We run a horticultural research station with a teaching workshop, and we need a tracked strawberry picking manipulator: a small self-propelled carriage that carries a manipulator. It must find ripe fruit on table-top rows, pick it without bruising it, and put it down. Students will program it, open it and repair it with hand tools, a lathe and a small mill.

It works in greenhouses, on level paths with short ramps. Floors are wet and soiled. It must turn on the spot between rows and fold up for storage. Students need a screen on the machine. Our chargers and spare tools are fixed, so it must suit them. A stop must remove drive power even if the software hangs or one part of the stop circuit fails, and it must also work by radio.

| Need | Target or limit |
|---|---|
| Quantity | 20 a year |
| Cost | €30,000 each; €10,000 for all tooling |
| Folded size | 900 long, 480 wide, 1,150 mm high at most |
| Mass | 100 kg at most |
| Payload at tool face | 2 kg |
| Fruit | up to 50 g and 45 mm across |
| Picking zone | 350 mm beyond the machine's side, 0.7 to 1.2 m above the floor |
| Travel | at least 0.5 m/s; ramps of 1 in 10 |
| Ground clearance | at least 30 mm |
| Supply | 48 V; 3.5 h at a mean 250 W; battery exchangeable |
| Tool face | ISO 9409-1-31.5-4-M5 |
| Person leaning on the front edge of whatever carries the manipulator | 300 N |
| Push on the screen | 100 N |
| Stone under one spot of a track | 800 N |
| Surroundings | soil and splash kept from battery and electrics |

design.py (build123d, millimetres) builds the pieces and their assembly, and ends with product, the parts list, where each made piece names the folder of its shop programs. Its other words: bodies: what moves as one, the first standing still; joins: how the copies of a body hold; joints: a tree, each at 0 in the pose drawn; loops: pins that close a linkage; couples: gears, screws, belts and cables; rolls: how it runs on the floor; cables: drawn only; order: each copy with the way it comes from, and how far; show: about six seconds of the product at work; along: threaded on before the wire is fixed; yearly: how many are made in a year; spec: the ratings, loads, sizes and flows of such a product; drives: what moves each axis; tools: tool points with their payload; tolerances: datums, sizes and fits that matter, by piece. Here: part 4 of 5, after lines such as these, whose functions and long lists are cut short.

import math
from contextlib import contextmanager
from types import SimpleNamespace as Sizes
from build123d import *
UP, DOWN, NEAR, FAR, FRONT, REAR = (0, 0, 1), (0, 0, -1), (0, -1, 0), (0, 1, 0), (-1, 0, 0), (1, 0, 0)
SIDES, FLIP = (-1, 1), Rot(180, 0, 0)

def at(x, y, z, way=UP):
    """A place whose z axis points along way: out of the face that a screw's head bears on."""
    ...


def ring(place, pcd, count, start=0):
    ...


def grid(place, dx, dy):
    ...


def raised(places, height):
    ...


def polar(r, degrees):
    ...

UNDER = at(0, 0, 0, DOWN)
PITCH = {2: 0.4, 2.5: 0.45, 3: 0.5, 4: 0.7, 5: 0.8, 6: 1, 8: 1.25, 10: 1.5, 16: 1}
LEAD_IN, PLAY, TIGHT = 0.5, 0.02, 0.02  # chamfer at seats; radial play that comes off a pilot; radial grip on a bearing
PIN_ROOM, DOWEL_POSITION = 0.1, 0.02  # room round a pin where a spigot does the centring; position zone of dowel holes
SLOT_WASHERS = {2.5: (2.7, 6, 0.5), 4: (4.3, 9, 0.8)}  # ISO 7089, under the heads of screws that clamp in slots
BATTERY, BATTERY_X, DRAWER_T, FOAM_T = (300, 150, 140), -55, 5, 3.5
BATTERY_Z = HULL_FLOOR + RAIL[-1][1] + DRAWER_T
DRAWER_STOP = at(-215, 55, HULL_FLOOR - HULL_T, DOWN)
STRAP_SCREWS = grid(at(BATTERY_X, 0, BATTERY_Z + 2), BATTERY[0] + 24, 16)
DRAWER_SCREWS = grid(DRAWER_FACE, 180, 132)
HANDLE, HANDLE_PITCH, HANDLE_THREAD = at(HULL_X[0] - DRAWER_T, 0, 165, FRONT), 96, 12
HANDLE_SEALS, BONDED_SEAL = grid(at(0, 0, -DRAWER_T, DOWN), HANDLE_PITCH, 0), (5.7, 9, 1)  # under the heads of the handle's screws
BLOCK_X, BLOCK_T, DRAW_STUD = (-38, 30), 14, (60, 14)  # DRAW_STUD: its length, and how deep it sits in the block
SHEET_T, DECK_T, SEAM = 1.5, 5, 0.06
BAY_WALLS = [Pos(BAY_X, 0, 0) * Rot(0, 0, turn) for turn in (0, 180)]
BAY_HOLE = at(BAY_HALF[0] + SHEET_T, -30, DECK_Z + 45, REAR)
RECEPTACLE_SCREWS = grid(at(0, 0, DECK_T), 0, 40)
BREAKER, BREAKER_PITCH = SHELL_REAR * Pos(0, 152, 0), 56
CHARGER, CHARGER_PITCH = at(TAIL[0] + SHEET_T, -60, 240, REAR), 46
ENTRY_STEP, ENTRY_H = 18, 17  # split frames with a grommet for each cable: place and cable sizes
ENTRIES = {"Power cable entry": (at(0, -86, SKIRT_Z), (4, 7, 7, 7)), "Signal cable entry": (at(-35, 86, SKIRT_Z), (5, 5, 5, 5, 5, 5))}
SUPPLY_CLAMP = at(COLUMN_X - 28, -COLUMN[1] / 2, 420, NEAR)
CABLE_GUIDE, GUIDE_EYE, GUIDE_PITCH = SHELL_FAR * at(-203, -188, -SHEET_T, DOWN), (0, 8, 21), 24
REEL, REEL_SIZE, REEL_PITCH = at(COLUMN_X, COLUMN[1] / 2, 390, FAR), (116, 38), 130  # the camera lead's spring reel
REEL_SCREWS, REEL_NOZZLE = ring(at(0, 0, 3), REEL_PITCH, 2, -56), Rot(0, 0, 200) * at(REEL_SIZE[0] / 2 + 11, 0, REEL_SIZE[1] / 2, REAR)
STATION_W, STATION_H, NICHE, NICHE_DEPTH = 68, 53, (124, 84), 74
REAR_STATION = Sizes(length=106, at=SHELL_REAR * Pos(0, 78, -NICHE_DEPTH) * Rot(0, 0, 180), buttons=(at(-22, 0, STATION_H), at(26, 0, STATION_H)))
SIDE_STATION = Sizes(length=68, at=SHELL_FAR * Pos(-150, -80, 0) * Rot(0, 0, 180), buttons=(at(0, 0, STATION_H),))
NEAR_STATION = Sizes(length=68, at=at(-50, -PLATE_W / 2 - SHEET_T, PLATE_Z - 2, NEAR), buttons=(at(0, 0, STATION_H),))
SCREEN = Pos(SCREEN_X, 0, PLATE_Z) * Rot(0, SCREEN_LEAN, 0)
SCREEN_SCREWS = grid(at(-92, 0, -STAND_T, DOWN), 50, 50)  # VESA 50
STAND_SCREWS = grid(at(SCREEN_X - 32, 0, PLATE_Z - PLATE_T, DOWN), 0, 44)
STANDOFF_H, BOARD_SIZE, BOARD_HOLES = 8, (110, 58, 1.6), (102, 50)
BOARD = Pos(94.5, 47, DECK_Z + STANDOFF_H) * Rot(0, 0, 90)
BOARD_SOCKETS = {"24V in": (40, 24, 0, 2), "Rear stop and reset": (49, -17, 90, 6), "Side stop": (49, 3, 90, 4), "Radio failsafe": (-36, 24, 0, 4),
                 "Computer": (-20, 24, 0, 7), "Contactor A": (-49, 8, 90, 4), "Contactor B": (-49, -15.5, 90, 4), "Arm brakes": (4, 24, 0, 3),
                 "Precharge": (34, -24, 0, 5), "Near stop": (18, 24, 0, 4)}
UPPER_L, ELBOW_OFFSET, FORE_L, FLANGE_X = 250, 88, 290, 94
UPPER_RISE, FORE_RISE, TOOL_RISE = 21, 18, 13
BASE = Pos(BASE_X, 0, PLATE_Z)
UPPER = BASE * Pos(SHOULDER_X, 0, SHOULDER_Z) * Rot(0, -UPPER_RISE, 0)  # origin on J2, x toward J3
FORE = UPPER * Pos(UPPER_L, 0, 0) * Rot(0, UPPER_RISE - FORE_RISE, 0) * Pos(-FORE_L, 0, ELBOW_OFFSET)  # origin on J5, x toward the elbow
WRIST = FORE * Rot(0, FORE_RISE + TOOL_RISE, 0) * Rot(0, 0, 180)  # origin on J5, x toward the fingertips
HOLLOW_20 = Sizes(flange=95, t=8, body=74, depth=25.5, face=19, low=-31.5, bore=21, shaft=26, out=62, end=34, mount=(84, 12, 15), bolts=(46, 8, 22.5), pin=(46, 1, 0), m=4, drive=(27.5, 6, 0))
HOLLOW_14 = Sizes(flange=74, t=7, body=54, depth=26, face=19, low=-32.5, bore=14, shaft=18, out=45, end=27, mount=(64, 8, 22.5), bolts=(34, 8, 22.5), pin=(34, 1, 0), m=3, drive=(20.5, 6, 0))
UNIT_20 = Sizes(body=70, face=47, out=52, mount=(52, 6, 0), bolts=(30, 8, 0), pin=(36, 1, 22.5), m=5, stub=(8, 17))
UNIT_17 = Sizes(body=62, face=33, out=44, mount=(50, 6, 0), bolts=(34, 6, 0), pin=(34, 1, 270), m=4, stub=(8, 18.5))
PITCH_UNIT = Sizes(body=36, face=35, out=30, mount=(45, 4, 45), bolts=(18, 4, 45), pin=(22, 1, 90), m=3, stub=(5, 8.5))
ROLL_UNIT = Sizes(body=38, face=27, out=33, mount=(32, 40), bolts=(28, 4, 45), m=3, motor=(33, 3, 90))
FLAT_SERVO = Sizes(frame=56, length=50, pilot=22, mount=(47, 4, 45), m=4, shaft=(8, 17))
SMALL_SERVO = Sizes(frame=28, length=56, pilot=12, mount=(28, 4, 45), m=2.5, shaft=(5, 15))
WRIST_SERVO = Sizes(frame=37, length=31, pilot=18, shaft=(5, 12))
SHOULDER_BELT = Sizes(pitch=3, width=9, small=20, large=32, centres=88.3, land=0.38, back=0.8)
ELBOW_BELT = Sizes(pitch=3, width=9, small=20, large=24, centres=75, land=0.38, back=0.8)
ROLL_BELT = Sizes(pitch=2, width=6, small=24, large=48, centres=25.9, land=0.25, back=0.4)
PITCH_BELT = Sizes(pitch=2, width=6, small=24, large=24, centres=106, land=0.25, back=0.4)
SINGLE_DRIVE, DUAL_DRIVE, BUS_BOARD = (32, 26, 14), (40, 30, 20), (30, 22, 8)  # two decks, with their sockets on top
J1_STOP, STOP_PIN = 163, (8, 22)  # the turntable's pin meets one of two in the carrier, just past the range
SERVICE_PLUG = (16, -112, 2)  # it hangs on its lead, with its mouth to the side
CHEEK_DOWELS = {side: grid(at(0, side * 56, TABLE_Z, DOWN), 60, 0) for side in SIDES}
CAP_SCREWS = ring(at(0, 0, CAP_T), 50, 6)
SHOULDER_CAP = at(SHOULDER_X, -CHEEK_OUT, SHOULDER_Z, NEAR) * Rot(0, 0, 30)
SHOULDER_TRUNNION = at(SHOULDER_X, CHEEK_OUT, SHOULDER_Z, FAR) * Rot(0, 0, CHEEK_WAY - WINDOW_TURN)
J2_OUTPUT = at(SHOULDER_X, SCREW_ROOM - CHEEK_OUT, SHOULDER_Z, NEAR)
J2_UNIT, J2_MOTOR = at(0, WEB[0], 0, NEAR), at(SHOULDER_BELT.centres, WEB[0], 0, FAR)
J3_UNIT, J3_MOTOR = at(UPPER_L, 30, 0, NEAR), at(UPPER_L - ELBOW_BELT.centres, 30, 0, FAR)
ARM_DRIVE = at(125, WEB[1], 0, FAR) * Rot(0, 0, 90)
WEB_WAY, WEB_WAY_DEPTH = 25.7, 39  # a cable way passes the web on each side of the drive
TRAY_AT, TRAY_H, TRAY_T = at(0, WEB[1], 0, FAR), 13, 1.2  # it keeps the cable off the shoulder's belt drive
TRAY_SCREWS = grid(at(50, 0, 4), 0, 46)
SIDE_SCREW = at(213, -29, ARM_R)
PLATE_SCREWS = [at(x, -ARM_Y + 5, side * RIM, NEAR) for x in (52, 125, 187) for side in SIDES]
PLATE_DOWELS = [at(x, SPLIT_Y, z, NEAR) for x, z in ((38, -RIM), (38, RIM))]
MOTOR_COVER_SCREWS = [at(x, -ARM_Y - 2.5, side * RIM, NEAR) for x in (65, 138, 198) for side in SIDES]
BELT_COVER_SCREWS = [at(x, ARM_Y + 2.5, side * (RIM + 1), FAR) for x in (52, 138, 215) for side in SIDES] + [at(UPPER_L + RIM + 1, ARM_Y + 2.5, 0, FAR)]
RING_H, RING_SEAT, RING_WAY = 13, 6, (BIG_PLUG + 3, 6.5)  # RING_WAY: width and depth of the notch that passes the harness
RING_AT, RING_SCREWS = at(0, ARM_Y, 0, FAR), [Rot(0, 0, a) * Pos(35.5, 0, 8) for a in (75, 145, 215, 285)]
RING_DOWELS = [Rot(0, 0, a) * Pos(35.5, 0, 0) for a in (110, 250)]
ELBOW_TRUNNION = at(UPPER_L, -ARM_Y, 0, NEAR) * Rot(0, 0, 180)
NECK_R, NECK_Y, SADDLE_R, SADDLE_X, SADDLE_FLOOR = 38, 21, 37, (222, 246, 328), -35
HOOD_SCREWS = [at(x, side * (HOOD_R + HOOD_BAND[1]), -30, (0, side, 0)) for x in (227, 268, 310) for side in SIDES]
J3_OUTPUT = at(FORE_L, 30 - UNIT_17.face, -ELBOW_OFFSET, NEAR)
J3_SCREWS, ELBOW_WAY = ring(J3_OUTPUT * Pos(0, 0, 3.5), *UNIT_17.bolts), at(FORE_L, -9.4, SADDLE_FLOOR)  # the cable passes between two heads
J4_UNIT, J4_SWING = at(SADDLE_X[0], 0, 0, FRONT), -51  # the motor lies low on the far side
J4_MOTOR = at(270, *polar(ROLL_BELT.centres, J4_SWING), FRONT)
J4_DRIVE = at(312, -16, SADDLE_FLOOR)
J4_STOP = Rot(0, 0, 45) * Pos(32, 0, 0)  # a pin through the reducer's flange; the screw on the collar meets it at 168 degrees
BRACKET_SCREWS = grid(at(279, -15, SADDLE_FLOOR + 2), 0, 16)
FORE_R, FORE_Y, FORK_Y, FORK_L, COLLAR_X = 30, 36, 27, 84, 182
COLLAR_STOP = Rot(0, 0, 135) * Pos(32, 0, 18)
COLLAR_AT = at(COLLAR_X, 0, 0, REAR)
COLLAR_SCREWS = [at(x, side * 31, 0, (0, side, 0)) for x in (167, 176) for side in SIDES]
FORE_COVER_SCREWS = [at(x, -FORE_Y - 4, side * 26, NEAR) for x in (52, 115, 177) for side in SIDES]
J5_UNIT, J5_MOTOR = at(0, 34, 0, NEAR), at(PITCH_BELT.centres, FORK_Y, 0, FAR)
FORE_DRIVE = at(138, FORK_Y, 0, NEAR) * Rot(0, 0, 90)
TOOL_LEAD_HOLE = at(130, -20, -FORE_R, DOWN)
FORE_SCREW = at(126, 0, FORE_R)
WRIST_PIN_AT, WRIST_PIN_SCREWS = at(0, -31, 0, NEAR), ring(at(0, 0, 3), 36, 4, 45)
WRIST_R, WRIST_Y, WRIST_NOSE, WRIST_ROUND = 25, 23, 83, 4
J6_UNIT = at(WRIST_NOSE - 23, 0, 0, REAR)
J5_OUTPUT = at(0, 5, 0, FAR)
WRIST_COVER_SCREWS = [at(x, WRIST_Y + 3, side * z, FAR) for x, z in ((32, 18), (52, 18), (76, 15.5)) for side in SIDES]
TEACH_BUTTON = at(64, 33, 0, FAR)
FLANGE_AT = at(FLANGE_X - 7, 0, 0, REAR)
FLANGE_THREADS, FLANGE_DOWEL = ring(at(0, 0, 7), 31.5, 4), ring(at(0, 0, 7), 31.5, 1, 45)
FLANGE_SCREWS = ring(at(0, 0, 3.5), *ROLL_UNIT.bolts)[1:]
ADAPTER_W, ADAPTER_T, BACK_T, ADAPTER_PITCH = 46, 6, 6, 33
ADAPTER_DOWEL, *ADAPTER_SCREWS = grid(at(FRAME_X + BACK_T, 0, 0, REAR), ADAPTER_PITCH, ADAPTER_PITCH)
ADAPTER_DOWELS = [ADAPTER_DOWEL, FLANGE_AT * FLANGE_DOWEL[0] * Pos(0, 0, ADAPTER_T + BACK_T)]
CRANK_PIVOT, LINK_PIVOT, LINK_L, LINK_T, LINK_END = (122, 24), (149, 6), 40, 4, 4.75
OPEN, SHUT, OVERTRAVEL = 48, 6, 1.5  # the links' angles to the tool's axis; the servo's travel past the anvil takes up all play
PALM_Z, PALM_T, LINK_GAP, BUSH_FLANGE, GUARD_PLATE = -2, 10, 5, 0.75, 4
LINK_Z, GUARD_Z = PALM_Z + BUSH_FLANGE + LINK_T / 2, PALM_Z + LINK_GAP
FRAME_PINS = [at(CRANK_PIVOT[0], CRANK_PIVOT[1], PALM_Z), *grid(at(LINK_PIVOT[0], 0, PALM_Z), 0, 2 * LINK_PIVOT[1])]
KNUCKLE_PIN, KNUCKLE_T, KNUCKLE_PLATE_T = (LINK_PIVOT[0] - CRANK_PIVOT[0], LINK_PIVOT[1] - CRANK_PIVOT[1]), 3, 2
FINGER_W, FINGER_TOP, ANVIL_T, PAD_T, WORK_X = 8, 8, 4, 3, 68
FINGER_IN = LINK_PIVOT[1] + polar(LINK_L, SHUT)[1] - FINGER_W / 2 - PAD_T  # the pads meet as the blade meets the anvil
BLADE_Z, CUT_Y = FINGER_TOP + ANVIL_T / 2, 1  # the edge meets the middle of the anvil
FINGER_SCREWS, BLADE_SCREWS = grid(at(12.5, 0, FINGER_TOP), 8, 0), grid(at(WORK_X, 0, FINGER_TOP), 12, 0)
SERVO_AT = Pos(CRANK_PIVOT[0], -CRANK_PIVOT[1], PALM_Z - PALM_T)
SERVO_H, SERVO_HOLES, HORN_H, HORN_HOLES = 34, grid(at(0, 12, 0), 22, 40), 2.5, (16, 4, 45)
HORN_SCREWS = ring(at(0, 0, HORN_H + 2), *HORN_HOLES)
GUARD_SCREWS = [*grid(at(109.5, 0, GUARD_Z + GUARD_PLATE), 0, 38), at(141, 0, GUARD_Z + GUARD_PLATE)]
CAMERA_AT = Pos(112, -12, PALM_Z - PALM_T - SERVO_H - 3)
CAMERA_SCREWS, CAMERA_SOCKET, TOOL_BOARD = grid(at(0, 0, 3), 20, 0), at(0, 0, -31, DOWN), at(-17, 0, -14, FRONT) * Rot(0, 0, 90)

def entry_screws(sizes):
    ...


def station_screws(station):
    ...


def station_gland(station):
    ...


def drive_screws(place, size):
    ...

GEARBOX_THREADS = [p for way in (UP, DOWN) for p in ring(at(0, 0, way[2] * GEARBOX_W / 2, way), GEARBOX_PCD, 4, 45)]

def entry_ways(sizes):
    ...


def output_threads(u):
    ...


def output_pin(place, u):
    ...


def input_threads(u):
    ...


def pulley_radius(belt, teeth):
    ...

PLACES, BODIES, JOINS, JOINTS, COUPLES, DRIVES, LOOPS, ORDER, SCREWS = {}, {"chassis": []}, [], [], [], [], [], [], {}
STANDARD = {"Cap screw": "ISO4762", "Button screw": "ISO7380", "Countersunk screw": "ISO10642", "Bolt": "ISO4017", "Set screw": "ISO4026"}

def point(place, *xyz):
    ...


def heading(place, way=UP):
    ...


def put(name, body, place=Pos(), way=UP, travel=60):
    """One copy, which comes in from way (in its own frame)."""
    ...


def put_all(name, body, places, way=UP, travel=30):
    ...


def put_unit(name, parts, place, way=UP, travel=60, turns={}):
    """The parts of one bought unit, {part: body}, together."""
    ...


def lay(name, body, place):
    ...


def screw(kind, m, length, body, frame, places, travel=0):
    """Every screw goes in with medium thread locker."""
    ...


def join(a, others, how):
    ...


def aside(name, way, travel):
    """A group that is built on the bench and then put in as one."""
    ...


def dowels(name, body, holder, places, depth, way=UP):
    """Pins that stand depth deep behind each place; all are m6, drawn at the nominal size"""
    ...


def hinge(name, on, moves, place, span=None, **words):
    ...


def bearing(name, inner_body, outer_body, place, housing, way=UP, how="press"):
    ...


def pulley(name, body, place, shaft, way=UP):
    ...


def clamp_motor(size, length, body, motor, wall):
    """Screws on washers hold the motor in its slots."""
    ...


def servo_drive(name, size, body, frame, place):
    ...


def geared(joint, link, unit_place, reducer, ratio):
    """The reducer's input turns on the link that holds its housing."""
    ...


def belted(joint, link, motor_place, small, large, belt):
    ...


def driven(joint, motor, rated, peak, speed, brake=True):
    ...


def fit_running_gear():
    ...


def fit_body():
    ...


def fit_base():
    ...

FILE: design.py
def fit_upper_arm():
    link = "upper arm"
    hinge("J2", "shoulder", link, UPPER * at(0, 0, 0, FAR), [-189, 26])  # 120 degrees forward of upright; backward until 8 mm over the screen
    hinge("J3", link, "elbow", UPPER * at(UPPER_L, 0, 0, FAR), [0, 158])
    with aside("upper arm set", UP, 150):
        arm = put("Upper arm", link, UPPER)
        # At 48 V the motor gives 0.32 N m up to 6000 rpm; belt and reducer pass 66 % of it: 40.9 N m at J2, 25.5 at J3
        for joint, other, unit, size, motor_at, belt, wall, turn, ratio, rating in (
                ("J2", "shoulder", J2_UNIT, UNIT_20, J2_MOTOR, SHOULDER_BELT, 5, -UPPER_RISE, 120, (40, 82, 185)),
                ("J3", "elbow", J3_UNIT, UNIT_17, J3_MOTOR, ELBOW_BELT, 6, FORE_RISE - UPPER_RISE, -100, (24, 54, 250))):
            back, mid = UPPER * unit * FLIP, Pos(0, 0, wall + 6.5)
            with aside(joint + " reducer set", heading(UPPER * unit), 80):
                reducer = put_unit(joint + " reducer", {"housing": link, "output": other, "input": joint + " input"}, UPPER * unit, turns={"output": turn})
                large = pulley(joint + " pulley", joint + " input", back * mid, 8)
            screw("Cap screw", 4, 12, link, back, ring(at(0, 0, wall), *size.mount))
            motor_at = UPPER * motor_at * Rot(0, 0, 180)
            with aside(joint + " motor set", heading(motor_at, DOWN), 80):
                motor = put_unit("Arm servo", {"case": link, "rotor": joint + " rotor"}, motor_at)
                small = pulley("Arm motor pulley", joint + " rotor", motor_at * mid, 8)
            clamp_motor(FLAT_SERVO, 12, link, motor_at, wall)
            geared(joint, link, back, reducer, ratio)
            belted(joint, link, motor_at, small, large, lay(joint + " belt", link, back * mid * Rot(0, 0, 0 if joint == "J2" else 180)))
            driven(joint, motor, *rating)
        servo_drive("Dual drive", DUAL_DRIVE, link, UPPER, ARM_DRIVE)
        put("Cable tray", link, UPPER * TRAY_AT)
        screw("Cap screw", 3, 8, link, UPPER * TRAY_AT, TRAY_SCREWS)
        dowels("Small dowel", link, arm, [UPPER * RING_AT * p for p in RING_DOWELS], 4)
        holder = put("Bearing ring", link, UPPER * RING_AT)
        screw("Cap screw", 3, 14, link, UPPER * RING_AT, RING_SCREWS)
        bearing("Trunnion bearing", "shoulder", link, UPPER * RING_AT * Pos(0, 0, RING_SEAT), holder, how="glue")
        dowels("Small dowel", "elbow", reducer[1], ring(FORE * J3_OUTPUT, *UNIT_17.pin), 4)
        elbow = put("Elbow housing", "elbow", FORE, NEAR, 90)
        screw("Cap screw", 4, 10, "elbow", FORE, J3_SCREWS)
        bearing("Trunnion bearing", link, "elbow", UPPER * at(UPPER_L, 7 - NECK_Y, 0, NEAR), elbow, how="glue")
        dowels("Dowel", link, arm, [UPPER * p for p in PLATE_DOWELS], 6)
        put("Side plate", link, UPPER, NEAR)
        screw("Cap screw", 4, 16, link, UPPER, PLATE_SCREWS)
        put("Trunnion cap", link, UPPER * ELBOW_TRUNNION)
        screw("Countersunk screw", 3, 10, link, UPPER * ELBOW_TRUNNION, CAP_SCREWS)
        put("Motor cover", link, UPPER, NEAR)
        put("Belt cover", link, UPPER, FAR)
        screw("Button screw", 3, 8, link, UPPER, MOTOR_COVER_SCREWS + BELT_COVER_SCREWS)
        screw("Button screw", 3, 6, link, UPPER, [SIDE_SCREW])
    # Pin and trunnion centre the arm between the cheeks before the output is screwed tight
    put("Pilot pin", "shoulder", BASE * J2_OUTPUT)
    put("Trunnion cap", "shoulder", BASE * SHOULDER_TRUNNION)
    dowels("Long dowel", "shoulder", "Drive cheek-1", ring(BASE * J2_OUTPUT, *UNIT_20.pin), 20)
    screw("Cap screw", 5, 25, "shoulder", BASE, ring(J2_OUTPUT, *UNIT_20.bolts))
    put("Pilot cap", "shoulder", BASE * SHOULDER_CAP)
    screw("Countersunk screw", 3, 10, "shoulder", BASE, [cap * p for cap in (SHOULDER_CAP, SHOULDER_TRUNNION) for p in CAP_SCREWS])


def fit_forearm():
    unit = FORE * J4_UNIT
    hinge("J4", "elbow", "forearm", unit, [-160, 160])
    dowels("Roll stop pin", "elbow", "Elbow housing-1", [unit * J4_STOP], 9)
    reducer = put_unit("J4 reducer", {"housing": "elbow", "output": "forearm", "input": "J4 input"}, unit)
    screw("Cap screw", 3, 14, "elbow", unit, ring(at(0, 0, HOLLOW_14.t), *HOLLOW_14.mount))
    large = put("J4 pulley", "J4 input", mid := unit * Pos(0, 0, HOLLOW_14.low - 4), DOWN, 20)
    screw("Cap screw", 3, 12, "J4 input", unit, raised(input_threads(HOLLOW_14), 8))
    with aside("J4 motor set", heading(FORE, REAR), 90):
        put("Motor bracket", "elbow", FORE)
        motor = put_unit("Forearm servo", {"case": "elbow", "rotor": "J4 rotor"}, FORE * J4_MOTOR, DOWN)
        screw("Cap screw", 2.5, 6, "elbow", FORE * J4_MOTOR, ring(at(0, 0, 2), *SMALL_SERVO.mount))
        small = pulley("Small pulley", "J4 rotor", FORE * J4_MOTOR * Pos(0, 0, 11.5), 5)
    screw("Cap screw", 3, 6, "elbow", FORE, BRACKET_SCREWS)
    geared("J4", "elbow", unit, reducer, -50)
    belted("J4", "elbow", FORE * J4_MOTOR, small, large, lay("J4 belt", "elbow", mid * Rot(0, 0, -J4_SWING)))
    driven("J4", motor, 5.4, 18, 300)
    servo_drive("Single drive", SINGLE_DRIVE, "elbow", FORE, J4_DRIVE)
    dowels("Small dowel", "forearm", reducer[1], output_pin(unit, HOLLOW_14), 4)
    with aside("collar set", heading(FORE, FRONT), 60):
        collar = put("Collar", "forearm", FORE * COLLAR_AT)
        screw("Cap screw", 4, 8, "forearm", FORE * COLLAR_AT, [COLLAR_STOP])
    screw("Cap screw", 3, 12, "forearm", unit, raised(output_threads(HOLLOW_14), 8))
    join(put("Roll liner", "forearm", FORE * at(COLLAR_X + 13, 0, 0, FRONT), travel=110), collar, "glue")
    put("Hood", "elbow", FORE, travel=90)
    screw("Button screw", 3, 10, "elbow", FORE, HOOD_SCREWS)
    put("Forearm", "forearm", FORE, FRONT, 30)
    screw("Cap screw", 4, 10, "forearm", FORE, COLLAR_SCREWS)
    screw("Button screw", 3, 6, "forearm", FORE, [FORE_SCREW])
    join(put("Lead sleeve", "forearm", FORE * TOOL_LEAD_HOLE, travel=10), "Forearm-1", "glue")
    servo_drive("Dual drive", DUAL_DRIVE, "forearm", FORE, FORE_DRIVE)


def fit_wrist():
    hinge("J5", "forearm", "wrist", FORE * at(0, 0, 0, FAR), [-151, 89], after={"J3": 90})  # the elbow unfolds first
    hinge("J6", "wrist", "tool", WRIST * J6_UNIT, [-360, 360])
    with aside("wrist set", heading(WRIST, REAR), 80):
        wrist = put("Wrist body", "wrist", WRIST)
        bearing("Wrist bearing", "forearm", "wrist", WRIST * at(0, WRIST_Y - 7, 0, FAR), wrist)
        with aside("J6 drive", heading(WRIST, REAR), 70):
            reducer = put_unit("J6 reducer", {"housing": "wrist", "output": "tool", "input": "J6 input"}, WRIST * J6_UNIT)
            motor = put_unit("Wrist servo", {"case": "wrist", "rotor": "J6 input"}, WRIST * J6_UNIT, DOWN)
            join(motor[1], reducer[2], "press")  # a push fit whose flat carries the torque
            screw("Cap screw", 2.5, 35, "wrist", WRIST * J6_UNIT, ring(at(0, 0, -WRIST_SERVO.length, DOWN), *ROLL_UNIT.motor))
        screw("Cap screw", 3, 8, "wrist", WRIST, grid(at(WRIST_NOSE + 3, 0, 0, REAR), *ROLL_UNIT.mount))
        cover = put("Wrist cover", "wrist", WRIST, FAR)
        screw("Countersunk screw", 2.5, 8, "wrist", WRIST, WRIST_COVER_SCREWS)
        join(put("Teach button", "wrist", WRIST * TEACH_BUTTON), cover, "glue")
        join(put("Tie mount", "wrist", WRIST * at(41, 0, WRIST_R)), wrist, "glue")
    geared("J6", "wrist", WRIST * J6_UNIT, reducer, -100)
    driven("J6", motor, 3.5, 9, 300, brake=False)  # the reducer's own drag holds the gripper, which is out of balance by 0.1 N m
    back, motor_at = FORE * J5_UNIT * FLIP, FORE * J5_MOTOR
    reducer = put_unit("J5 reducer", {"housing": "forearm", "output": "wrist", "input": "J5 input"}, FORE * J5_UNIT, DOWN, turns={"output": 180 - FORE_RISE - TOOL_RISE})
    screw("Cap screw", 3, 6, "forearm", back, ring(Pos(), *PITCH_UNIT.mount))
    dowels("Small dowel", "wrist", reducer[1], ring(WRIST * J5_OUTPUT, *PITCH_UNIT.pin), 8)
    screw("Cap screw", 3, 8, "wrist", WRIST, ring(J5_OUTPUT, *PITCH_UNIT.bolts))
    pin = put("Wrist pin", "forearm", FORE * WRIST_PIN_AT)
    join(put("Wrist sleeve", "forearm", FORE * WRIST_PIN_AT * Pos(0, 0, 3)), pin, "glue")
    screw("Countersunk screw", 3, 8, "forearm", FORE * WRIST_PIN_AT, WRIST_PIN_SCREWS)
    large = pulley("J5 pulley", "J5 input", back * Pos(0, 0, 4.6), 5)
    motor = put_unit("Forearm servo", {"case": "forearm", "rotor": "J5 rotor"}, motor_at, DOWN, 90)
    clamp_motor(SMALL_SERVO, 8, "forearm", motor_at, 4)
    small = pulley("Small pulley", "J5 rotor", motor_at * Pos(0, 0, 11.6), 5)
    geared("J5", "forearm", back, reducer, -100)
    belted("J5", "forearm", motor_at, small, large, lay("J5 belt", "forearm", back * Pos(0, 0, 4.6)))
    driven("J5", motor, 5, 11, 300)
    for frame in (FORE, FORE * FLIP):
        put("Forearm cover", "forearm", frame, NEAR)
        screw("Button screw", 3, 10, "forearm", frame, FORE_COVER_SCREWS)
    flange = put("Tool flange", "tool", WRIST * FLANGE_AT)
    screw("Cap screw", 3, 8, "tool", WRIST * FLANGE_AT, FLANGE_SCREWS)
    dowels("Flange dowel", "tool", flange, [WRIST * FLANGE_AT * FLANGE_DOWEL[0]], 5)


def bushed(name, body, place, eyes, way):
    """A crank or link with a bush pressed into each eye from below."""
    with aside(body + " set", way, 15):
        link = put(name, body, place)
        join(link, put_all("Pivot bush", body, [eye * at(0, 0, BUSH_FLANGE, DOWN) for eye in eyes], travel=10), "press")


def fit_finger(side, hand):
    crank, link, finger = (f"{hand} {part}" for part in ("crank", "link", "finger"))
    swing, reach, hand_way, up = Rot(0, 0, side * OPEN), Pos(*polar(LINK_L, side * OPEN)), FLIP if side < 0 else Pos(), heading(WRIST)
    a, b = (WRIST * Pos(x, side * y) for x, y in (CRANK_PIVOT, LINK_PIVOT))
    low, middle, tip = Pos(0, 0, PALM_Z), Pos(0, 0, LINK_Z), b * reach * Pos(0, -side * FINGER_IN)
    with aside(hand + " jaw", up, 20):
        knuckle = put("Knuckle", finger, a * reach * Pos(0, 0, PALM_Z - KNUCKLE_T / 2) * hand_way)
        pins = dowels("Knuckle pin", finger, knuckle, [a * reach * low, b * reach * low], KNUCKLE_T)
        bushed("Drive crank" if side < 0 else "Idle crank", crank, a * middle * swing * hand_way, [a * reach * low] + [a * low] * (side > 0), up)
        bushed("Finger link", link, b * middle * swing, [b * reach * low, b * low], up)
        put("Knuckle spacer", finger, tip)
        join(put("Knuckle plate", finger, a * reach * Pos(0, 0, GUARD_Z + KNUCKLE_PLATE_T / 2) * hand_way, (0, 0, side), 10), pins, "press")
        bar = put("Finger", finger, tip, REAR)
        screw("Button screw", 3, 16, finger, tip, FINGER_SCREWS)
        join(put("Stem pad", finger, tip * at(WORK_X, -side * FINGER_W / 2, 4.5, (0, -side, 0)), travel=10), bar, "glue")
        for name in ("Blade seat", "Blade") if side < 0 else ("Anvil",):
            put(name, finger, tip)
        screw("Cap screw", 2, 8, finger, tip, raised(BLADE_SCREWS, BLADE_Z + 0.5 - FINGER_TOP if side < 0 else ANVIL_T))
    hinge("grip" if side < 0 else crank, "tool", crank, a * middle, [0, OPEN - SHUT + OVERTRAVEL] if side < 0 else None)
    hinge(finger, crank, finger, a * middle * reach)
    hinge(link, "tool", link, b * middle)
    LOOPS.append({"between": [link, finger], "at": point(b * reach * middle), "axis": up})


def fit_gripper():
    adapter = put("Tool adapter", "tool", WRIST, REAR)
    screw("Countersunk screw", 5, 12, "tool", WRIST * FLANGE_AT, raised(FLANGE_THREADS, ADAPTER_T))
    dowels("Adapter dowel", "tool", adapter, [WRIST * ADAPTER_DOWEL], BACK_T + 5)
    horn, up = WRIST * SERVO_AT * Rot(0, 0, -OPEN), heading(WRIST)
    with aside("gripper", heading(WRIST, REAR), 40):
        frame = put("Gripper frame", "tool", WRIST)
        join(put("Spindle bush", "tool", WRIST * SERVO_AT * Pos(0, 0, PALM_T - 5), travel=30), frame, "press")
        dowels("Dowel", "tool", frame, [WRIST * p for p in FRAME_PINS], 4)
        with aside("servo set", heading(WRIST, DOWN), 30):
            servo = put_unit("Grip servo", {"case": "tool", "horn": "far crank"}, WRIST * SERVO_AT, turns={"horn": -OPEN})
            put("Crank spindle", "far crank", horn)
            screw("Countersunk screw", 2, 4, "far crank", horn, HORN_SCREWS)
        screw("Countersunk screw", 2.5, 16, "tool", WRIST * SERVO_AT, raised(SERVO_HOLES, PALM_T))
        for side, hand in zip(SIDES, ("far", "near")):
            fit_finger(side, hand)
        with aside("guard set", up, 30):
            join(put("Gear guard", "tool", WRIST), put("Pivot bush", "tool", WRIST * at(CRANK_PIVOT[0], -CRANK_PIVOT[1], GUARD_Z + GUARD_PLATE), travel=10), "press")
        screw("Countersunk screw", 2.5, 16, "tool", WRIST, GUARD_SCREWS)
        with aside("camera set", heading(WRIST, DOWN), 30):
            put("Camera plate", "tool", WRIST)
            put("Camera", "tool", WRIST * CAMERA_AT, DOWN)
            screw("Countersunk screw", 3, 8, "tool", WRIST * CAMERA_AT, CAMERA_SCREWS)
            servo_drive("Tool board", BUS_BOARD, "tool", WRIST * CAMERA_AT, TOOL_BOARD)
        screw("Cap screw", 2.5, 8, "tool", WRIST * SERVO_AT, [p * at(0, 0, -SERVO_H - 3, DOWN) for p in SERVO_HOLES])
    screw("Cap screw", 4, 12, "tool", WRIST, ADAPTER_SCREWS)
    put("Camera plug", "tool", WRIST * CAMERA_AT * CAMERA_SOCKET, travel=20)
    COUPLES.append({"follows": "near crank", "drive": "grip", "ratio": -1, "between": ["Idle crank-1", "Drive crank-1"]})
    # It closes on current: a brief 2.6 N m gives 28 N after the bushes' friction, 15 for the cut and 5 for the pads, and 150 N in each link.
    driven("grip", servo, 0.8, 4.1, 270, brake=False)


def fit_screen():
    with aside("screen set", heading(SCREEN), 80):
        put("Screen stand", "chassis")
        put("Touch screen", "chassis", SCREEN)
        screw("Cap screw", 4, 8, "chassis", SCREEN, SCREEN_SCREWS)
    screw("Cap screw", 4, 10, "chassis", Pos(), STAND_SCREWS)


def fit_battery():
    with aside("battery set", FRONT, 480):
        join(put("Battery drawer", "chassis"), put("Drawer front", "chassis", way=FRONT), "weld")  # TIG fillet along the top
        put("Drawer handle", "chassis", HANDLE)
        put_all("Bonded seal", "chassis", [HANDLE * p for p in HANDLE_SEALS])
        screw("Cap screw", 5, 16, "chassis", HANDLE, raised(HANDLE_SEALS, BONDED_SEAL[2]))
        put("Battery", "chassis", Pos(BATTERY_X, 0, BATTERY_Z), travel=200)
        with aside("strap set", UP, 200):
            join(put("Battery strap", "chassis"), put_all("Battery pad", "chassis", grid(at(BATTERY_X, 0, BATTERY_Z + BATTERY[2]), BATTERY[0] - 40, 0), DOWN, 200), "glue")
        screw("Cap screw", 4, 6, "chassis", Pos(), STRAP_SCREWS)
    screw("Button screw", 5, 12, "chassis", Pos(), DRAWER_SCREWS)
    screw("Button screw", 5, 10, "chassis", Pos(), [DRAWER_STOP])


for fit in (fit_running_gear, fit_body, fit_base, fit_upper_arm, fit_forearm, fit_wrist, fit_gripper, fit_screen, fit_battery):
    fit()


# ---- What each piece is made of, or bought as
def made(material, finish, *names):
    return {name: {"folder": name.lower().replace(" ", "_"), "material": material, "finish": finish} for name in names}


def thread(places, m, depth, start=0, male=False):
    return [{"male": male, "d": m, "pitch": PITCH.get(m, 1), "from": point(p, 0, 0, -start), "to": point(p, 0, 0, -start - depth)} for p in places]


def bought(name, finish, grams, threads=(), material="steel", **words):
    return {"bought": name, "finish": finish, "material": material, "grams": grams, **({"threads": threads} if threads else {}), **words}


def reducer_parts(joint, name, u, grams, housing=(), drive=()):
    return {f"{joint} reducer {part}": bought(name, finish, mass, threads) for part, finish, mass, threads in
            zip(("housing", "output", "input"), ("grey steel", "bright steel", "bright steel"), grams, (housing, thread(output_threads(u), u.m, 2 * u.m), drive))}


def pair(piece, parts, name, finish, grams, threads=(), turning=()):
    return {f"{piece} {parts[0]}": bought(name, finish, grams[0], threads), f"{piece} {parts[1]}": bought(name, "bright steel", grams[1], turning)}


def pulley_part(belt, teeth, shaft, grams, flanged=False):
    r = pulley_radius(belt, teeth)
    name = f"timing pulley {belt.pitch} mm pitch, {teeth} teeth, {belt.width} mm belt, {'two' if flanged else 'no'} flanges, " + (f"D bore {shaft}, set screw" if shaft else f"face mount, recess for a {HOLLOW_14.end} mm shaft")
    return bought(name, "aluminium", grams, thread([at(r, 0, 0, REAR)], 3, r - shaft / 2 + 0.5) if shaft else (), "aluminium")


def belt_part(belt, length, grams):
    return bought(f"timing belt round-tooth {belt.pitch} mm, {belt.width} wide, endless, {length} long", "black rubber", grams, material="rubber")


WHITE, PEARL, SILVER, GREY, BLACK = "#ececee paint", "#cfcecb paint", "#b9bbbb paint", "#858686 paint", "black paint"
PINS = {"Small dowel": (3, 8), "Long dowel": (3, 20), "Knuckle pin": (4, 10), "Dowel": (4, 12), "Adapter dowel": (5, 10), "Flange dowel": (5, 16),
        "Foot dowel": (6, 12), "Roll stop pin": (6, 30), "Stop pin": STOP_PIN}
BRIGHT_SCREWS = ("Countersunk screw M4x16", "Countersunk screw M4x8", "Countersunk screw M3x20")  # in the barrel and the connector box
PIECES = {
    **made("mild steel S235", BLACK, "Hull", "Deck", "Battery strap", "Screen stand"),
    **made("structural steel S355", BLACK, "Left track plate", "Right track plate", "Front frame"),
    **made("aluminium 5052-H32", BLACK, "Battery drawer", "Drawer front"),
    **made("aluminium 5052-H32", "aluminium", "Bay wall"),
    **made("mild steel S235", "#7d1c20 paint", "Track guard"),
    **made("mild steel S235", SILVER, "Column", "Column flange", "Column head", "Column collar"),
    **made("mild steel S235", GREY, "Arm plate", "Plate extension", "Splice"),
    **made("steel DC01", SILVER, "Skirt", "Skirt nose", "Skirt tail"),
    **made("steel DC01", GREY, "Near wall", "Far wall", "Front wall", "Rear wall", "Stop bracket", "Platform stop bracket"),
    **made("steel 42CrMo4+QT", "zinc steel", "Road axle"),
    **made("steel C45", "zinc steel", "Idler axle", "Sprocket shaft", "Sprocket hub", "Guard spacer", "Rotor shaft", "Tool flange", "Wrist pin", "Bearing spacer", "Pilot pin"),
    **made("acetal (POM)", "black plastic", "Road wheel", "Idler", "Sprocket", "Anvil", "Blade seat", "Drawer rail", "Lid"),
    **made("aluminium 6061-T6", "aluminium", "Bearing housing", "Tension block", "Skirt post", "Foot", "Drive carrier", "Connector box", "Turntable", "Motor bracket",
           "Tool adapter", "Gripper frame", "Gear guard", "Knuckle spacer", "Camera plate", "Nameplate", "Base liner", "Roll liner"),
    **made("stainless steel 420", "stainless steel", "Drive crank", "Idle crank", "Finger link", "Knuckle", "Knuckle plate", "Crank spindle"),
    **made("aluminium 6061-T6", "polished aluminium", "Barrel"),
    **made("aluminium 6061-T6", "#a3a29d paint", "Pilot cap", "Trunnion cap"),
    **made("aluminium 6061-T6", PEARL, "Drive cheek", "Cable cheek", "Upper arm", "Side plate", "Bearing ring", "Elbow housing"),
    **made("aluminium 6061-T6", WHITE, "Collar", "Forearm", "Wrist body"),
    **made("aluminium 6061-T6", "black anodised aluminium", "Finger"),
    **made("PA12", WHITE, "Motor cover", "Belt cover", "Hood", "Forearm cover", "Wrist cover"),
    **made("PA12", "#c4c4bc plastic", "Cable tray"),
    **made("foam", "black rubber", "Stem pad", "Lid gasket", "Drawer gasket"),
    **made("FR4", "green", "Stop board"),
    **{name: {"bought": f"{STANDARD[kind]} M{m}x{length}", "finish": "zinc steel" if kind == "Bolt" or m >= 6 or name in BRIGHT_SCREWS else "blackened steel"} for name, (kind, m, length) in SCREWS.items()},
    **{f"{name} bearing {part} ring": {"bought": f"BEARING {size}"} for name, size in (("Wheel", 6201), ("Idler", 6002), ("Shaft", 6004), ("Wrist", 6805)) for part in ("inner", "outer")},
    **pair("Trunnion bearing", ("outer ring", "inner ring"), "thin section bearing 30 x 42 x 7, radial, 2.9 kN", "bright steel", (16, 10)),
    "Nut": {"bought": "ISO4032 M10"},
    "Draw stud": {"bought": f"ROD M5x{DRAW_STUD[0]}", "finish": "blackened steel"},
    "Draw nut": {"bought": "ISO7040 M5"},
    "Axle washer": {"bought": "ISO7089 M8"},
    "Clinch nut": {"bought": "CLINCH M5"},
    "Small clinch nut": {"bought": "CLINCH M4"},
    **{name: {"bought": f"ISO2338 {d}x{length}"} for name, (d, length) in PINS.items()},
    "Circlip": bought("shaft circlip DIN 471 12 x 1, groove 11.5 x 1.1", "blackened steel", 0.5, material="spring steel", flexible=True),
    "Idler circlip": bought("shaft circlip DIN 471 15 x 1, groove 14.3 x 1.1", "blackened steel", 0.7, material="spring steel", flexible=True),
    "Rotor circlip": bought("shaft circlip DIN 471 40 x 1.75, groove 37.5 x 1.85", "blackened steel", 6, material="spring steel", flexible=True),
    "Key": bought("round-ended feather key 6 x 6, 25 long", "bright steel", 6.7),
    "Washer": {"bought": "ISO7089 M6"},
    **{f"Washer M{m}": {"bought": f"ISO7089 M{m}"} for m in SLOT_WASHERS},
    "End washer": bought("shaft end washer 8.4 x 30 x 4", "zinc steel", 20),
    "Supply cable clamp": bought("self-adhesive cable clamp for 7 mm cable", "black plastic", 2, material="PA6"),
    "Cable reel": bought("spring reel for a 5 mm USB lead, 1 m pull-out at 3 to 5 N, no latch, no slip ring", "black plastic", 350, material="ABS"),
    "Cable guide": bought("cable guide ring, smooth 27 mm eye, two M4 inserts", "black plastic", 9, thread(grid(UNDER, GUIDE_PITCH, 0), 4, 6), "PA6"),
    **{name: bought(f"split cable entry frame IP54, {len(sizes)} grommets with strain relief", "black plastic", 10 * len(sizes), thread(entry_screws(sizes), 4, 9, SHEET_T), "PA6")
       for name, (place, sizes) in ENTRIES.items()},
    "Bay grommet": bought("grommet for a 12 mm hole and 6 mm cable", "black rubber", 1, material="rubber"),
    "Bay vent": bought("membrane breather plug for a 12 mm hole", "black plastic", 1, material="PA6"),
    "Base grommet": bought("split grommet for an 18 mm hole and 6 mm cable", "black rubber", 2, material="rubber"),
    "Bay seal": bought("self-adhesive EPDM foam strip 6 wide, 4.5 thick, 1450 long", "black rubber", 6, material="foam"),
    "Column seal": bought("self-adhesive EPDM foam strip 6 wide, 4.5 thick, 600 long", "black rubber", 3, material="foam"),
    "J1 seal": bought("low-friction NBR lip seal 136 x 5, stretched from 125 onto a 128 mm seat", "black rubber", 9, material="rubber"),
    "Base label": bought("self-adhesive rating plate 29 x 38", "white plastic", 0.7, material="PVC"),
    "Drawer handle": bought("bow handle, 96 mm centres, M5", "black anodised aluminium", 48, thread(grid(UNDER, HANDLE_PITCH, 0), 5, HANDLE_THREAD), "aluminium"),
    "Bonded seal": bought("bonded seal for M5, steel ring with an NBR lip, 5.7 x 9 x 1", "zinc steel", 0.3),
    "Tie mount": bought("self-adhesive cable tie mount for tool leads", "black plastic", 1.5, material="PA6"),
    "Lead sleeve": bought("cable sleeve for a 10 mm hole and 4 mm cable", "black rubber", 1, material="rubber"),
    "Wrist sleeve": bought("flanged cable bushing for a 19 mm hole", "black plastic", 1.5, material="PA6"),
    "Battery pad": bought("self-adhesive EPDM foam pad 30 x 30, 5 thick", "black rubber", 1, material="foam"),
    "Fuse block": bought("covered blade fuse block 58 V, fuses of 20, 10, 5 and 3 A, with return bar and through terminals", "black plastic", 90, material="PA6"),
    "Standoff": bought("hexagon standoff M3 x 8, male and female", "brass", 1.7, thread([Pos()], 3, 6) + thread([Pos()], 3, 5, STANDOFF_H, True), "brass"),
    "Thumb screw": bought("star knob screw M5 x 10, head 17", "black plastic", 6, thread([Pos()], 5, 10, male=True)),
    "Pivot bush": bought("flanged plain bush 4 x 5.5 x 4, flange 9.5, plastic", "dark grey plastic", 0.12, material="filled PA6 with solid lubricant"),
    "Spindle bush": bought("plain bush 8 x 10 x 5, plastic", "grey plastic", 0.2, material="acetal (POM)"),
    "Blade": bought("stem cutting blade, stainless 420, 0.5 mm, 16.6 degree edge", "stainless steel", 0.9),
    "Track": bought("rubber track belt 80 wide with cords and 48 moulded-in steel cross cores 10 x 2.5 x 76, pitch 26.5 at the cords, 24 lugs", "black rubber", 2120, material="rubber"),
    "Mastic bead": bought("bead of polyurethane mastic", "black rubber", 0.5, material="rubber"),
    **pair("Track motor", ("case", "output"), "worm gear motor 48 V 250 W, 30 to 1, 25 N m, hollow shaft 20, with brake and encoder", "dark grey paint", (4000, 400), thread(GEARBOX_THREADS, 6, 16)),
    "Battery": bought("sealed LiFePO4 battery 48 V 20 Ah with protection board, thermistor, 40 A fuse and shrouded plug", "#24406e plastic", 9500, material="ABS"),
    "Battery receptacle": bought("floating drawer connector, 2 poles, 60 V 75 A, finger-safe", "black plastic", 70, thread(RECEPTACLE_SCREWS, 4, 9, DECK_T), "PA6"),
    "Vision computer": bought("fanless vision computer 24 V 25 W with CAN and two watchdog contacts", "black anodised aluminium", 620, material="aluminium"),
    "Track driver": bought("two-channel motor driver 48 V 2 x 15 A with brake outputs, CAN", "aluminium", 260, material="aluminium"),
    "Converter": bought("DC converter 48 V to 24 V 5 A", "aluminium", 120, material="aluminium"),
    "Contactor": bought("DC contactor 60 V 60 A with mirror contact and terminal cover, coil 24 V 4 W", "black plastic", 160, material="PA6"),
    "Precharge resistor": bought("cased PTC precharge resistor 47 ohm, 60 V", "aluminium", 15, material="aluminium"),
    "Radio receiver": bought("radio receiver 2.4 GHz, 5 V, with two failsafe contacts", "black plastic", 18, material="ABS"),

    "Breaker": bought("main switch and circuit breaker 60 V 40 A, surface mount, with terminal shroud and cord grips", "black plastic", 110, thread(grid(UNDER, BREAKER_PITCH, 0), 4, 9), "PA6"),
    "Charging socket": bought("charging socket 58.4 V 8 A with cover and cord grip", "black plastic", 40, thread(grid(UNDER, CHARGER_PITCH, 0), 4, 9), "PA6"),
    "Stop button": bought("emergency stop button 22 mm, twist release, 2 NC, round body", "red plastic", 45, thread([Pos()], 22, 12, male=True), "PA6"),
    "Reset button": bought("push button 22 mm, 1 NO, round body", "blue plastic", 25, thread([Pos()], 22, 12, male=True), "PA6"),
    **{name: bought(f"control station IP65, {station.length} x {STATION_W} x {STATION_H}, {holes}, cable gland", "yellow plastic", grams,
                    thread(station.buttons, 22, 12) + thread(station_screws(station), 4, 8, SHEET_T), "PC")
       for name, station, holes, grams in (("Stop box", REAR_STATION, "two 22 mm holes", 130), ("Side stop box", SIDE_STATION, "one 22 mm hole", 90))},
    "Reflector": bought("self-adhesive reflector 116 x 17", "#4a0f14 plastic", 6, material="acrylic"),
    "Touch screen": bought("touch screen 10 inch, 24 V 6 W, VESA 50", "black plastic", 480, thread(SCREEN_SCREWS, 4, 7, 3), "ABS"),
    "Base socket": bought("circular connector 16 mm, keyed panel socket, 2 x 20 A and 5 signal pins", "chrome", 14, thread([Pos()], 16, 8, male=True) + thread([at(0, 0, 8)], 16, 6, male=True), "brass"),
    "Base plug": bought("circular connector 16 mm, keyed cable plug", "chrome", 20, thread([at(0, 0, 3, DOWN)], 16, 6), "brass"),
    "Service plug": bought("D-sub 9 cable plug with hood", "white plastic", 18, material="ABS"),
    "Teach button": bought("push button 10 mm, 24 V", "yellow plastic", 3, material="ABS"),
    **pair("J1 motor", ("stator", "rotor"), "frameless torque motor 70 x 10, bore 42, 0.75 N m, 4500 rpm, 48 V", "copper", (170, 32)),
    **pair("J1 brake", ("case", "hub"), "spring-applied ring brake 1 N m, 24 V, D bore 40", "blackened steel", (260, 40)),
    **pair("J1 encoder", ("case", "hub"), "hollow multi-turn absolute encoder, no battery, D bore 40, 18 bit", "green", (30, 20)),
    **pair("Arm servo", ("case", "rotor"), "flat servo motor 56 mm, 48 V 200 W, 0.32 N m at 6000 rpm, with brake and multi-turn absolute encoder, no battery", BLACK, (440, 60), thread(ring(Pos(), *FLAT_SERVO.mount), 4, 9)),
    **pair("Forearm servo", ("case", "rotor"), "servo motor 28 mm, 48 V 50 W, 0.095 N m at 5000 rpm, with brake and multi-turn absolute encoder, no battery", BLACK, (180, 20), thread(ring(Pos(), *SMALL_SERVO.mount), 2.5, 6)),
    **pair("Wrist servo", ("case", "rotor"), "flat servo motor 37 mm, 48 V 30 W, 0.055 N m at 5000 rpm, with multi-turn absolute encoder, no battery", BLACK, (100, 20)),
    **reducer_parts("J1", "strain wave reducer, sealed size 20 unit with crossed roller bearing, 21 mm hollow shaft, 3 mm output spigot, 100 to 1, 40 N m", HOLLOW_20, (938, 276, 120), drive=thread(input_threads(HOLLOW_20), 3, 5)),
    **reducer_parts("J2", "strain wave reducer, sealed cup unit 20 with crossed roller bearing, 120 to 1, 40 N m", UNIT_20, (640, 200, 60), thread(ring(UNDER, *UNIT_20.mount), 4, 9)),
    **reducer_parts("J3", "strain wave reducer, sealed cup unit 17 with crossed roller bearing, 100 to 1, 24 N m", UNIT_17, (370, 140, 35), thread(ring(UNDER, *UNIT_17.mount), 4, 9)),
    **reducer_parts("J4", "strain wave reducer, sealed size 14 unit with crossed roller bearing, 14 mm hollow shaft, 3 mm output spigot, 50 to 1, 5.4 N m", HOLLOW_14, (483, 142, 74), drive=thread(input_threads(HOLLOW_14), 3, 5)),
    **reducer_parts("J5", "strain wave reducer, sealed unit 11 with crossed roller bearing, rear flange, 100 to 1, 5 N m", PITCH_UNIT, (105, 55, 20)),
    **reducer_parts("J6", "strain wave reducer, sealed unit 11 with crossed roller bearing, front flange, 100 to 1, 5 N m", ROLL_UNIT, (85, 60, 15), thread(ring(UNDER, *ROLL_UNIT.motor), 2.5, 6)),
    "Arm motor pulley": pulley_part(SHOULDER_BELT, SHOULDER_BELT.small, 8, 7, True),
    "J2 pulley": pulley_part(SHOULDER_BELT, SHOULDER_BELT.large, 8, 19),
    "J3 pulley": pulley_part(ELBOW_BELT, ELBOW_BELT.large, 8, 10),
    "J4 pulley": pulley_part(ROLL_BELT, ROLL_BELT.large, 0, 10),
    "J5 pulley": pulley_part(PITCH_BELT, PITCH_BELT.large, 5, 3),
    "Small pulley": pulley_part(PITCH_BELT, PITCH_BELT.small, 5, 3, True),
    "J2 belt": belt_part(SHOULDER_BELT, 255, 5),
    "J3 belt": belt_part(ELBOW_BELT, 216, 4),
    "J4 belt": belt_part(ROLL_BELT, 126, 1),
    "J5 belt": belt_part(PITCH_BELT, 260, 2),
    "Single drive": bought("servo drive board 48 V, 10 A, 20 A peak, CAN, brake output fed only from its own 24 V inlet, fused bus outlet, keyed plugs", "green", 20, material="FR4"),
    "Dual drive": bought("stack of two servo drive boards 48 V, each 6 A, 18 A peak, CAN, brake outputs fed only from their own 24 V inlet, fused bus outlet, keyed plugs", "green", 38, material="FR4"),
    "Tool board": bought("CAN bus interface board, 48 V in, 12 V 3 A out", "#4a3a22 plastic", 9, material="FR4"),
    **pair("Grip servo", ("case", "horn"), "bus servo 28.5 x 46.5 x 34, 12 V, 4.1 N m stall, current control", "#8f8f8f paint", (76, 6),
           thread(SERVO_HOLES + [p * at(0, 0, -SERVO_H, DOWN) for p in SERVO_HOLES], 2.5, 7), thread(HORN_SCREWS, 2, 2.4, 2)),
    "Camera": bought("colour and depth camera, USB 5 V 2 W", "#d9cc96 paint", 55,
                     thread(CAMERA_SCREWS, 3, 7, 3) + thread(drive_screws(TOOL_BOARD, BUS_BOARD), 2.5, 4, 3) + thread([CAMERA_SOCKET], 12, 6, -6, True), "aluminium"),
    "Camera plug": bought("screw-locking cable plug M12 x 1, keyed, with strain relief", "black plastic", 9, thread([at(0, 0, 0.5, DOWN)], 12, 5.5), "PA6"),
}


def close_holes(places, d, height):
    return [{"at": point(place), "d": d, "size": "H7", "position": DOWEL_POSITION} for place in raised(places, height)]


# Dowel holes that are made apart are held to a close position; the other pairs are screwed together and reamed through both
CLOSE_HOLES = {"Turntable": close_holes(CHEEK_DOWELS[-1] + CHEEK_DOWELS[1], 4, 2),
               "Drive cheek": close_holes(CHEEK_DOWELS[-1], 4, -2),
               "Cable cheek": close_holes(CHEEK_DOWELS[1], 4, -2),
               "Upper arm": close_holes(PLATE_DOWELS, 4, -2),
               "Side plate": close_holes(PLATE_DOWELS, 4 + PLAY, 2),
               "Tool flange": close_holes(FLANGE_DOWEL, 5, -2) + close_holes([Pos()], 20, 2),
               "Tool adapter": close_holes(ADAPTER_DOWELS, 5, -BACK_T - 2)}
TOLERANCES = {**{name: {"features": holes} for name, holes in CLOSE_HOLES.items()},
              "together": [["Arm plate", "Foot"], ["Upper arm", "Bearing ring"], ["Tool adapter", "Gripper frame"], ["Gripper frame", "Gear guard"], ["Knuckle", "Knuckle plate"]]}


def on(body, frame, *spots):
    """Points of a cable on one body: (x, y, z), or (x, y, z, way) where its direction is set."""
    return [[body, point(frame, *spot[:3]), heading(frame, spot[3]) if spot[3:] else None] for spot in spots]


def cable(d, finish, *legs):
    through = [spot for leg in legs for spot in leg]
    for k, spot in enumerate(through):
        steps = [Vector(*b[1]) - Vector(*a[1]) for a, b in zip(through[max(k - 1, 0):k + 1], through[max(k, 1):k + 2])]
        spot[2] = spot[2] or [round(v, 4) for v in sum((s / s.length ** 2 for s in steps), Vector()).normalized()]
    return {"d": d, "finish": finish + " rubber", "through": through}


def fixed(*spots):
    return on("chassis", Pos(), *spots)


def plugged(socket, way, off_middle=0):
    """The end of a cable on a socket of the stop board."""
    x, y, turn, pins = BOARD_SOCKETS[socket]
    return (*point(BOARD * Pos(x, y) * Rot(0, 0, turn), 1.25 * (pins - 1) + off_middle, 0, 11), way)


def gland_mouth(station):
    return (*point(gland := station.at * station_gland(station), 0, 0, 14), heading(gland))


def entry(kind, k, way):
    """The two points of a cable in a grommet of the skirt, going up or down."""
    place, sizes = ENTRIES[kind + " cable entry"]
    return [(*point(place * entry_ways(sizes)[k], 0, 0, z), way) for z in (-SHEET_T, ENTRY_H)[::way[2]]]


# Rails: 48 V battery, through its plug and the 40 A breaker, in 6 mm2.
#   48 V drives, behind both contactors: track driver, 2 x 15 A at the peak, and the arm, 16 A at its ratings and 27 A for under a second.
#   The arm's fuses step down with its wires: 20 A and 2.5 mm2 to the base's drive, 15 A and 1.5 mm2 through J1 and J2,
#   5 A and 0.5 mm2 through J3 and J4, 2 A and 0.25 mm2 to the tool.
#   48 V behind the breaker only: charging lead, 10 A fuse and 1.5 mm2; converter, 5 A fuse.
#   24 V, 5 A, from the converter: computer, screen, stop board (2 A fuse) and the arm's logic (3 A fuse).
#   24 V brakes, 1.1 A, from the stop board (2 A fuse) behind one relay of each channel: a core of its own runs to the brake inlet of every arm drive.
#   Only this rail can lift the brakes of J1 to J5; the track motors' brakes are lifted from the 48 V drive rail.
#   5 V from the computer's USB: camera and radio receiver.
# Track motors with their brakes and encoders: one hybrid lead each from the track driver.
# Arm: bundles of power, logic, brake and CAN cores run from drive to drive, and twist in the hollow axes. They go in with their plugs on,
#   12 mm across through J1 and J2 and 9 mm beyond. Motor, brake and encoder of J1 hang on the base's single drive, J2 and J3 on the
#   upper arm's dual drive, J4 on the elbow's single drive, J5, J6 and the teach button on the forearm's; the grip servo on the tool board.
# Stop: all three stop buttons, the radio's failsafe and the computer's watchdog each have one contact in channel A and one in channel B.
#   Either channel alone opens a contactor and the brake rail, so the drives lose power and the brakes close whatever the drives' firmware does.
#   Only the reset button brings it back, and only if both contactors and both brake relays have opened. Contactor A closes first;
#   B follows half a second later, with the brake rail, once the precharge resistor has charged the drives.
#   The resistor bridges B only through a contact of channel B's relay and a 2 A fuse, so that B alone also cuts all power.
# Zero: J1 and J4 against their stops, J2 and J3 by setting pin, J5 and J6 by a level on the gear guard.
CABLES = [
    cable(7, "red", fixed((107.5, -48, 231, UP), (94, -50, 268), (66, -62, 276), (44, -80, 283), *entry("Power", 3, UP), (70, -46, 400), (160, 6, 432), (*point(BREAKER, 9, 0, -24), heading(BREAKER)))),  # battery to breaker
    cable(7, "red", fixed((*point(BREAKER, -9, 0, -24), heading(BREAKER, DOWN)), (150, -18, 428), (52, -58, 398), *entry("Power", 2, DOWN), (9, -86, 273, DOWN))),  # breaker to contactor A
    cable(7, "red", fixed((31, -86, 250), (61, -86, 250))),  # contactor A to contactor B
    cable(7, "red", fixed((74, -68, 258, FAR), (86, -32, 262), (128, -12, 264), (185, -11, 258), (211, -11, 250))),  # contactor B to track driver
    cable(7, "black", fixed((107.5, -36, 231, UP), (112, -22, 268), (150, -2, 278), (195, -2, 268), (211, -2, 252))),  # battery return
    *[cable(8, "black", fixed((211, s * 42, 240), (198, s * 46, 240))) for s in SIDES],  # track motors
    cable(6, "black", fixed((*point(CHARGER, 0, 0, -14), FRONT), (350, -46, 250), *[(*point(BAY_WALLS[0] * BAY_HOLE, 0, 0, z), FRONT) for z in (5, -5)],
                            (205, -15, 282), (128, -16, 288), (60, -48, 288, FRONT), (-100, -48, 286, FRONT), (-150, -44, 255))),  # charging lead
    cable(5, "red", fixed((-13, -76, 262, FRONT), (-90, -74, 258), (-134, -66, 248))),  # breaker's side of the contactors to the charging and converter fuses
    cable(5, "red", fixed((72, -68, 254, FAR), (55, -53, 257, FRONT), (-100, -57, 256), (-134, -57, 248))),  # switched side to the arm's fuse
    cable(7, "black", fixed((211, -8, 238, FRONT), (140, -8, 238), (90, -22, 244), (52, -46, 256), (-100, -46, 256), (-134, -46, 246))),  # return bar
    cable(2.5, "red", fixed((71, -48, 234, FRONT), (56, -59, 243), (50, -73, 248, NEAR), (61, -81, 250, REAR))),  # inlet of contactor B to the precharge resistor
    cable(2.5, "red", fixed((89, -30, 235, REAR), (112, -21, 247), (117, 0, 253, FAR), (117, 66, 256, FAR), plugged("Precharge", DOWN, -5))),  # precharge resistor to channel B's relay
    cable(2.5, "red", fixed(plugged("Precharge", UP, 5), (120.5, 74, 259, NEAR), (120.5, 0, 253, NEAR), (118, -46, 252), (100, -68, 254, NEAR))),  # that relay to the outlet of contactor B
    cable(5, "black", fixed((-37, 76, 240, FRONT), (-88, 66, 250), (-106, 30, 254), (-108, -18, 254), (-130, -37, 248, FRONT))),  # 48 V to the converter, 24 V back to the fuse block
    cable(4, "black", fixed((-37, 88, 236), (-124, 86, 236))),  # converter to computer
    cable(4, "black", fixed((30, 88, 249, UP), (50, 88, 267, REAR), plugged("24V in", DOWN))),  # converter to stop board
    cable(4, "blue", fixed((-145, -17, 240), (-145, -34, 240))),  # the arm's CAN pair
    cable(4, "grey", fixed(plugged("Contactor A", UP), (72, -22, 274), (28, -68, 268))),  # coil and mirror contact of A
    cable(4, "grey", fixed(plugged("Contactor B", UP), (101, -26, 274), (96, -68, 268))),  # coil and mirror contact of B
    cable(4, "grey", fixed(plugged("Computer", UP), (54, 47, 266), (20, 52, 267, FRONT), (-95, 52, 266), (-124, 52, 264))),  # stop state and both watchdog contacts
    cable(4, "grey", fixed((-152, -88, 240, UP), (-148, -76, 280), (-128, -48, 294), (-106, 0, 290), (-84, 46, 288), (36, 46, 287), (64, 24, 274), plugged("Radio failsafe", DOWN))),  # both failsafe contacts
    cable(4, "red", fixed(plugged("Arm brakes", UP), (46, 56, 277), (-84, 55, 277), (-112, 22, 273), (-120, -14, 272), (-148, -31, 277), (-172, -40, 255, DOWN))),  # brake rail to the fuse block's through terminals
    cable(3, "black", fixed((-180, -88, 240, UP), (-184, -58, 266), (-186, -17, 262))),  # receiver to computer
    cable(4, "blue", fixed((-124, 60, 255, REAR), (36, 62, 258), (100, 24, 268), (140, 10, 264), (211, 10, 250))),  # CAN to the track driver
    cable(7, "black", fixed((-150, -62, 255, UP), (-116, -72, 286, REAR), (-34, -84, 281, REAR), *entry("Power", 1, UP), (-30, -68, 366), *[(*point(SUPPLY_CLAMP, 0, y, 7), UP) for y in (-8, 30)],
                            (-44, -51, 485), (-14, -58, 501), (16, -76, 531), (34, -102, 575), (42, -128, 612, UP), (42, -102, 640, FAR))),  # arm supply and return
    cable(4, "black", fixed((-166, -66, 255, UP), (-135, -90, 288), (-45, -91, 288, REAR), *entry("Power", 0, UP), (20, -84, 400), (84, -58, 492), (52, -82, 546), (38, -116, 584),
                            (38, -130, 616, UP), (42, -102, 640, FAR))),  # arm logic, brake rail and CAN
    cable(3, "#1d6f78", on("chassis", BASE, (11, -102, 54, NEAR), (13, -114, 42, DOWN), (*SERVICE_PLUG[:2], SERVICE_PLUG[2] + 16.5, DOWN))),  # service lead
    cable(5, "black", fixed((-124, 80, 248, REAR), (-56, 84, 260), *entry("Signal", 3, UP), (-6, 88, 358), (44, 84, 398), (140, 62, 440), (190, 44, 476), (180, 54, 506), (144, 64, 512),
                            (118, 76, 528), (134, 93, 550), (186, 98, 559), (*point(SCREEN, -1, 98, 5), UP))),  # screen's 24 V
    cable(5, "white", fixed((-124, 84, 264, REAR), (-80, 85, 274), *entry("Signal", 1, UP), (-78, 87, 366), (-109, 76, 430), (-87, 62, 463), (-20, 56, 520), (70, 58, 562),
                            (180, 78, 562), (*point(SCREEN, -1, 86, 5), UP))),
    cable(5, "grey", fixed(gland_mouth(REAR_STATION), (100, 60, 366), (20, 85, 354), *entry("Signal", 4, DOWN), (16, 88, 280, REAR), (80, 89, 280, REAR), plugged("Rear stop and reset", DOWN))),
    cable(5, "grey", fixed(gland_mouth(SIDE_STATION), (-118, 72, 357), (-92, 76, 348), *entry("Signal", 0, DOWN), (-54, 98, 276, REAR), (62, 98, 270, REAR), plugged("Side stop", DOWN))),
    cable(5, "grey", fixed(gland_mouth(NEAR_STATION), (-44, -46, 560, REAR), (30, -52, 550, REAR), (52, -20, 518), (46, 10, 440, DOWN), (40, 56, 350), *entry("Signal", 5, DOWN),
                           (42, 72, 280, REAR), plugged("Near stop", DOWN))),  # round the back of the column
    *[cable(1.4, colour, on("chassis", station.at, (*point(gland := station_gland(station), k - 1.5, 0, 0), UP), point(gland, 3 + k, 2, -12 - 4 * k), point(button, -4, -9, 4 * k - 36)))
      for station in (REAR_STATION, SIDE_STATION, NEAR_STATION) for button, colour, cores in zip(station.buttons, ("red", "blue"), (4, 2)) for k in range(cores)],  # both cores of each contact
    # The camera's lead hangs in a free loop while the arm is folded. As the arm reaches out it runs smoothly through the guide
    # off a spring reel, which draws the slack back in
    cable(5, "black", on("tool", WRIST * CAMERA_AT * CAMERA_SOCKET, (0, 0, 18, UP)),
          fixed((-186, 12, 748), (-155, 40, 664), (-197, 88, 582), (-264, 76, 544), (*point(CABLE_GUIDE, *GUIDE_EYE), heading(CABLE_GUIDE, NEAR)), (-176, 58, 446),
                (*point(REEL * REEL_NOZZLE), heading(REEL * REEL_NOZZLE, DOWN)))),
    cable(5, "black", fixed((*point(REEL, -5, 14, REEL_SIZE[1] + 4), DOWN), *entry("Signal", 2, DOWN), (-68, 76, 268), (-124, 70, 258))),  # reel to computer
    cable(7, "black", on("chassis", BASE, (-11, -70, 54, FAR), (-13, -50, 34, DOWN), (-21, -28, 15), (-20, 12, 15), (-8, 31, 16))),  # base socket to J1 drive
    cable(3, "grey", on("chassis", BASE, (11, -70, 54, FAR), (14, -52, 36), (20, -20, 14), (8, 31, 13, FAR))),  # service socket to J1 drive
    *[cable(3, "grey", on("chassis", BASE, (x, 54, 22, UP), (x, 54, z - 11, UP), (x, 43, z, NEAR))) for x, z in ((-6, 37), (6, 48))],  # J1 encoder and brake
    cable(3, "grey", on("chassis", BASE, (0, 52, 22, UP), (0, 54, 47, UP), (0, 43, 58, NEAR), (0, 32.5, 58, NEAR))),  # J1 motor
    cable(6, "black", on("chassis", BASE, (0, 31, 12, NEAR), (0, 16, 12, NEAR), (0, -2, 30, UP)),
          on("shoulder", BASE, (0, -1.5, 131, UP), (0, 18, 150, FAR), (-8, 50, 159), (-29, 57, 183)),
          on("upper arm", UPPER, (-3, 47, -2), (16, 33, 1), (42, 31.5, 0, REAR), (100, 31.5, 0, REAR), (110, 31, 0))),  # through J1 and J2
    cable(4, "grey", on("upper arm", UPPER, (115, 34, -7, FAR), (119, 46, 9, UP), (122, 31, WEB_WAY, NEAR), (122, 8, WEB_WAY, NEAR), (122, -12, 20), (114, -22, 10))),  # J2 motor
    cable(4, "grey", on("upper arm", UPPER, (135, 34, -7, FAR), (131, 46, 9, UP), (128, 31, WEB_WAY, NEAR), (128, 8, WEB_WAY, NEAR), (136, -8, 19), (157, -14, 10))),  # J3 motor
    cable(4, "black", on("upper arm", UPPER, (125, 34, 7, FAR), (125, 46, -9, DOWN), (125, 31, -WEB_WAY, NEAR), (125, 6, -WEB_WAY, NEAR), (138, -19, -24), (160, -27, -20), (204, -27.5, -15), (234, -27.5, -9)),
          on("elbow", FORE, (FORE_L - 2, -21, -90), point(ELBOW_WAY, 0, -2, -45), *[(*point(ELBOW_WAY, 0, 0, z), UP) for z in (-31, 11)], (303, -9, -10, REAR), (315, -9, -21, DOWN))),  # through J3
    cable(3, "grey", on("elbow", FORE, (319, -14, -21, UP), (320, -4, -11, FAR), (320, 7, -11, FAR))),  # J4 motor
    cable(4, "black", on("elbow", FORE, (308, -22, -21, UP), (294, -10, -1), (266, 0, 0, FRONT)), on("forearm", FORE, (166, 0, 0, FRONT), (152, -1, 0), (142, 7, 0))),  # through J4
    cable(3, "grey", on("forearm", FORE, (132, 7, 8, NEAR), (120, -16, 4))),  # J5 motor
    cable(3.5, "grey", on("forearm", FORE, (142, 7, 8, NEAR), (134, -20, 6), (105, -36, 0, FRONT), (14, -38.5, 0, FRONT), (0, -24, 0, FAR)),
          on("wrist", WRIST, (14, 11, 0, REAR), (29, 11, 0, REAR))),  # through J5 to the J6 motor
    *[cable(1.2, "yellow", on("wrist", WRIST, (26, 12, z, FAR), (34, 21, z, REAR), (58, 22, z, REAR))) for z in (-2, 2)],  # teach button
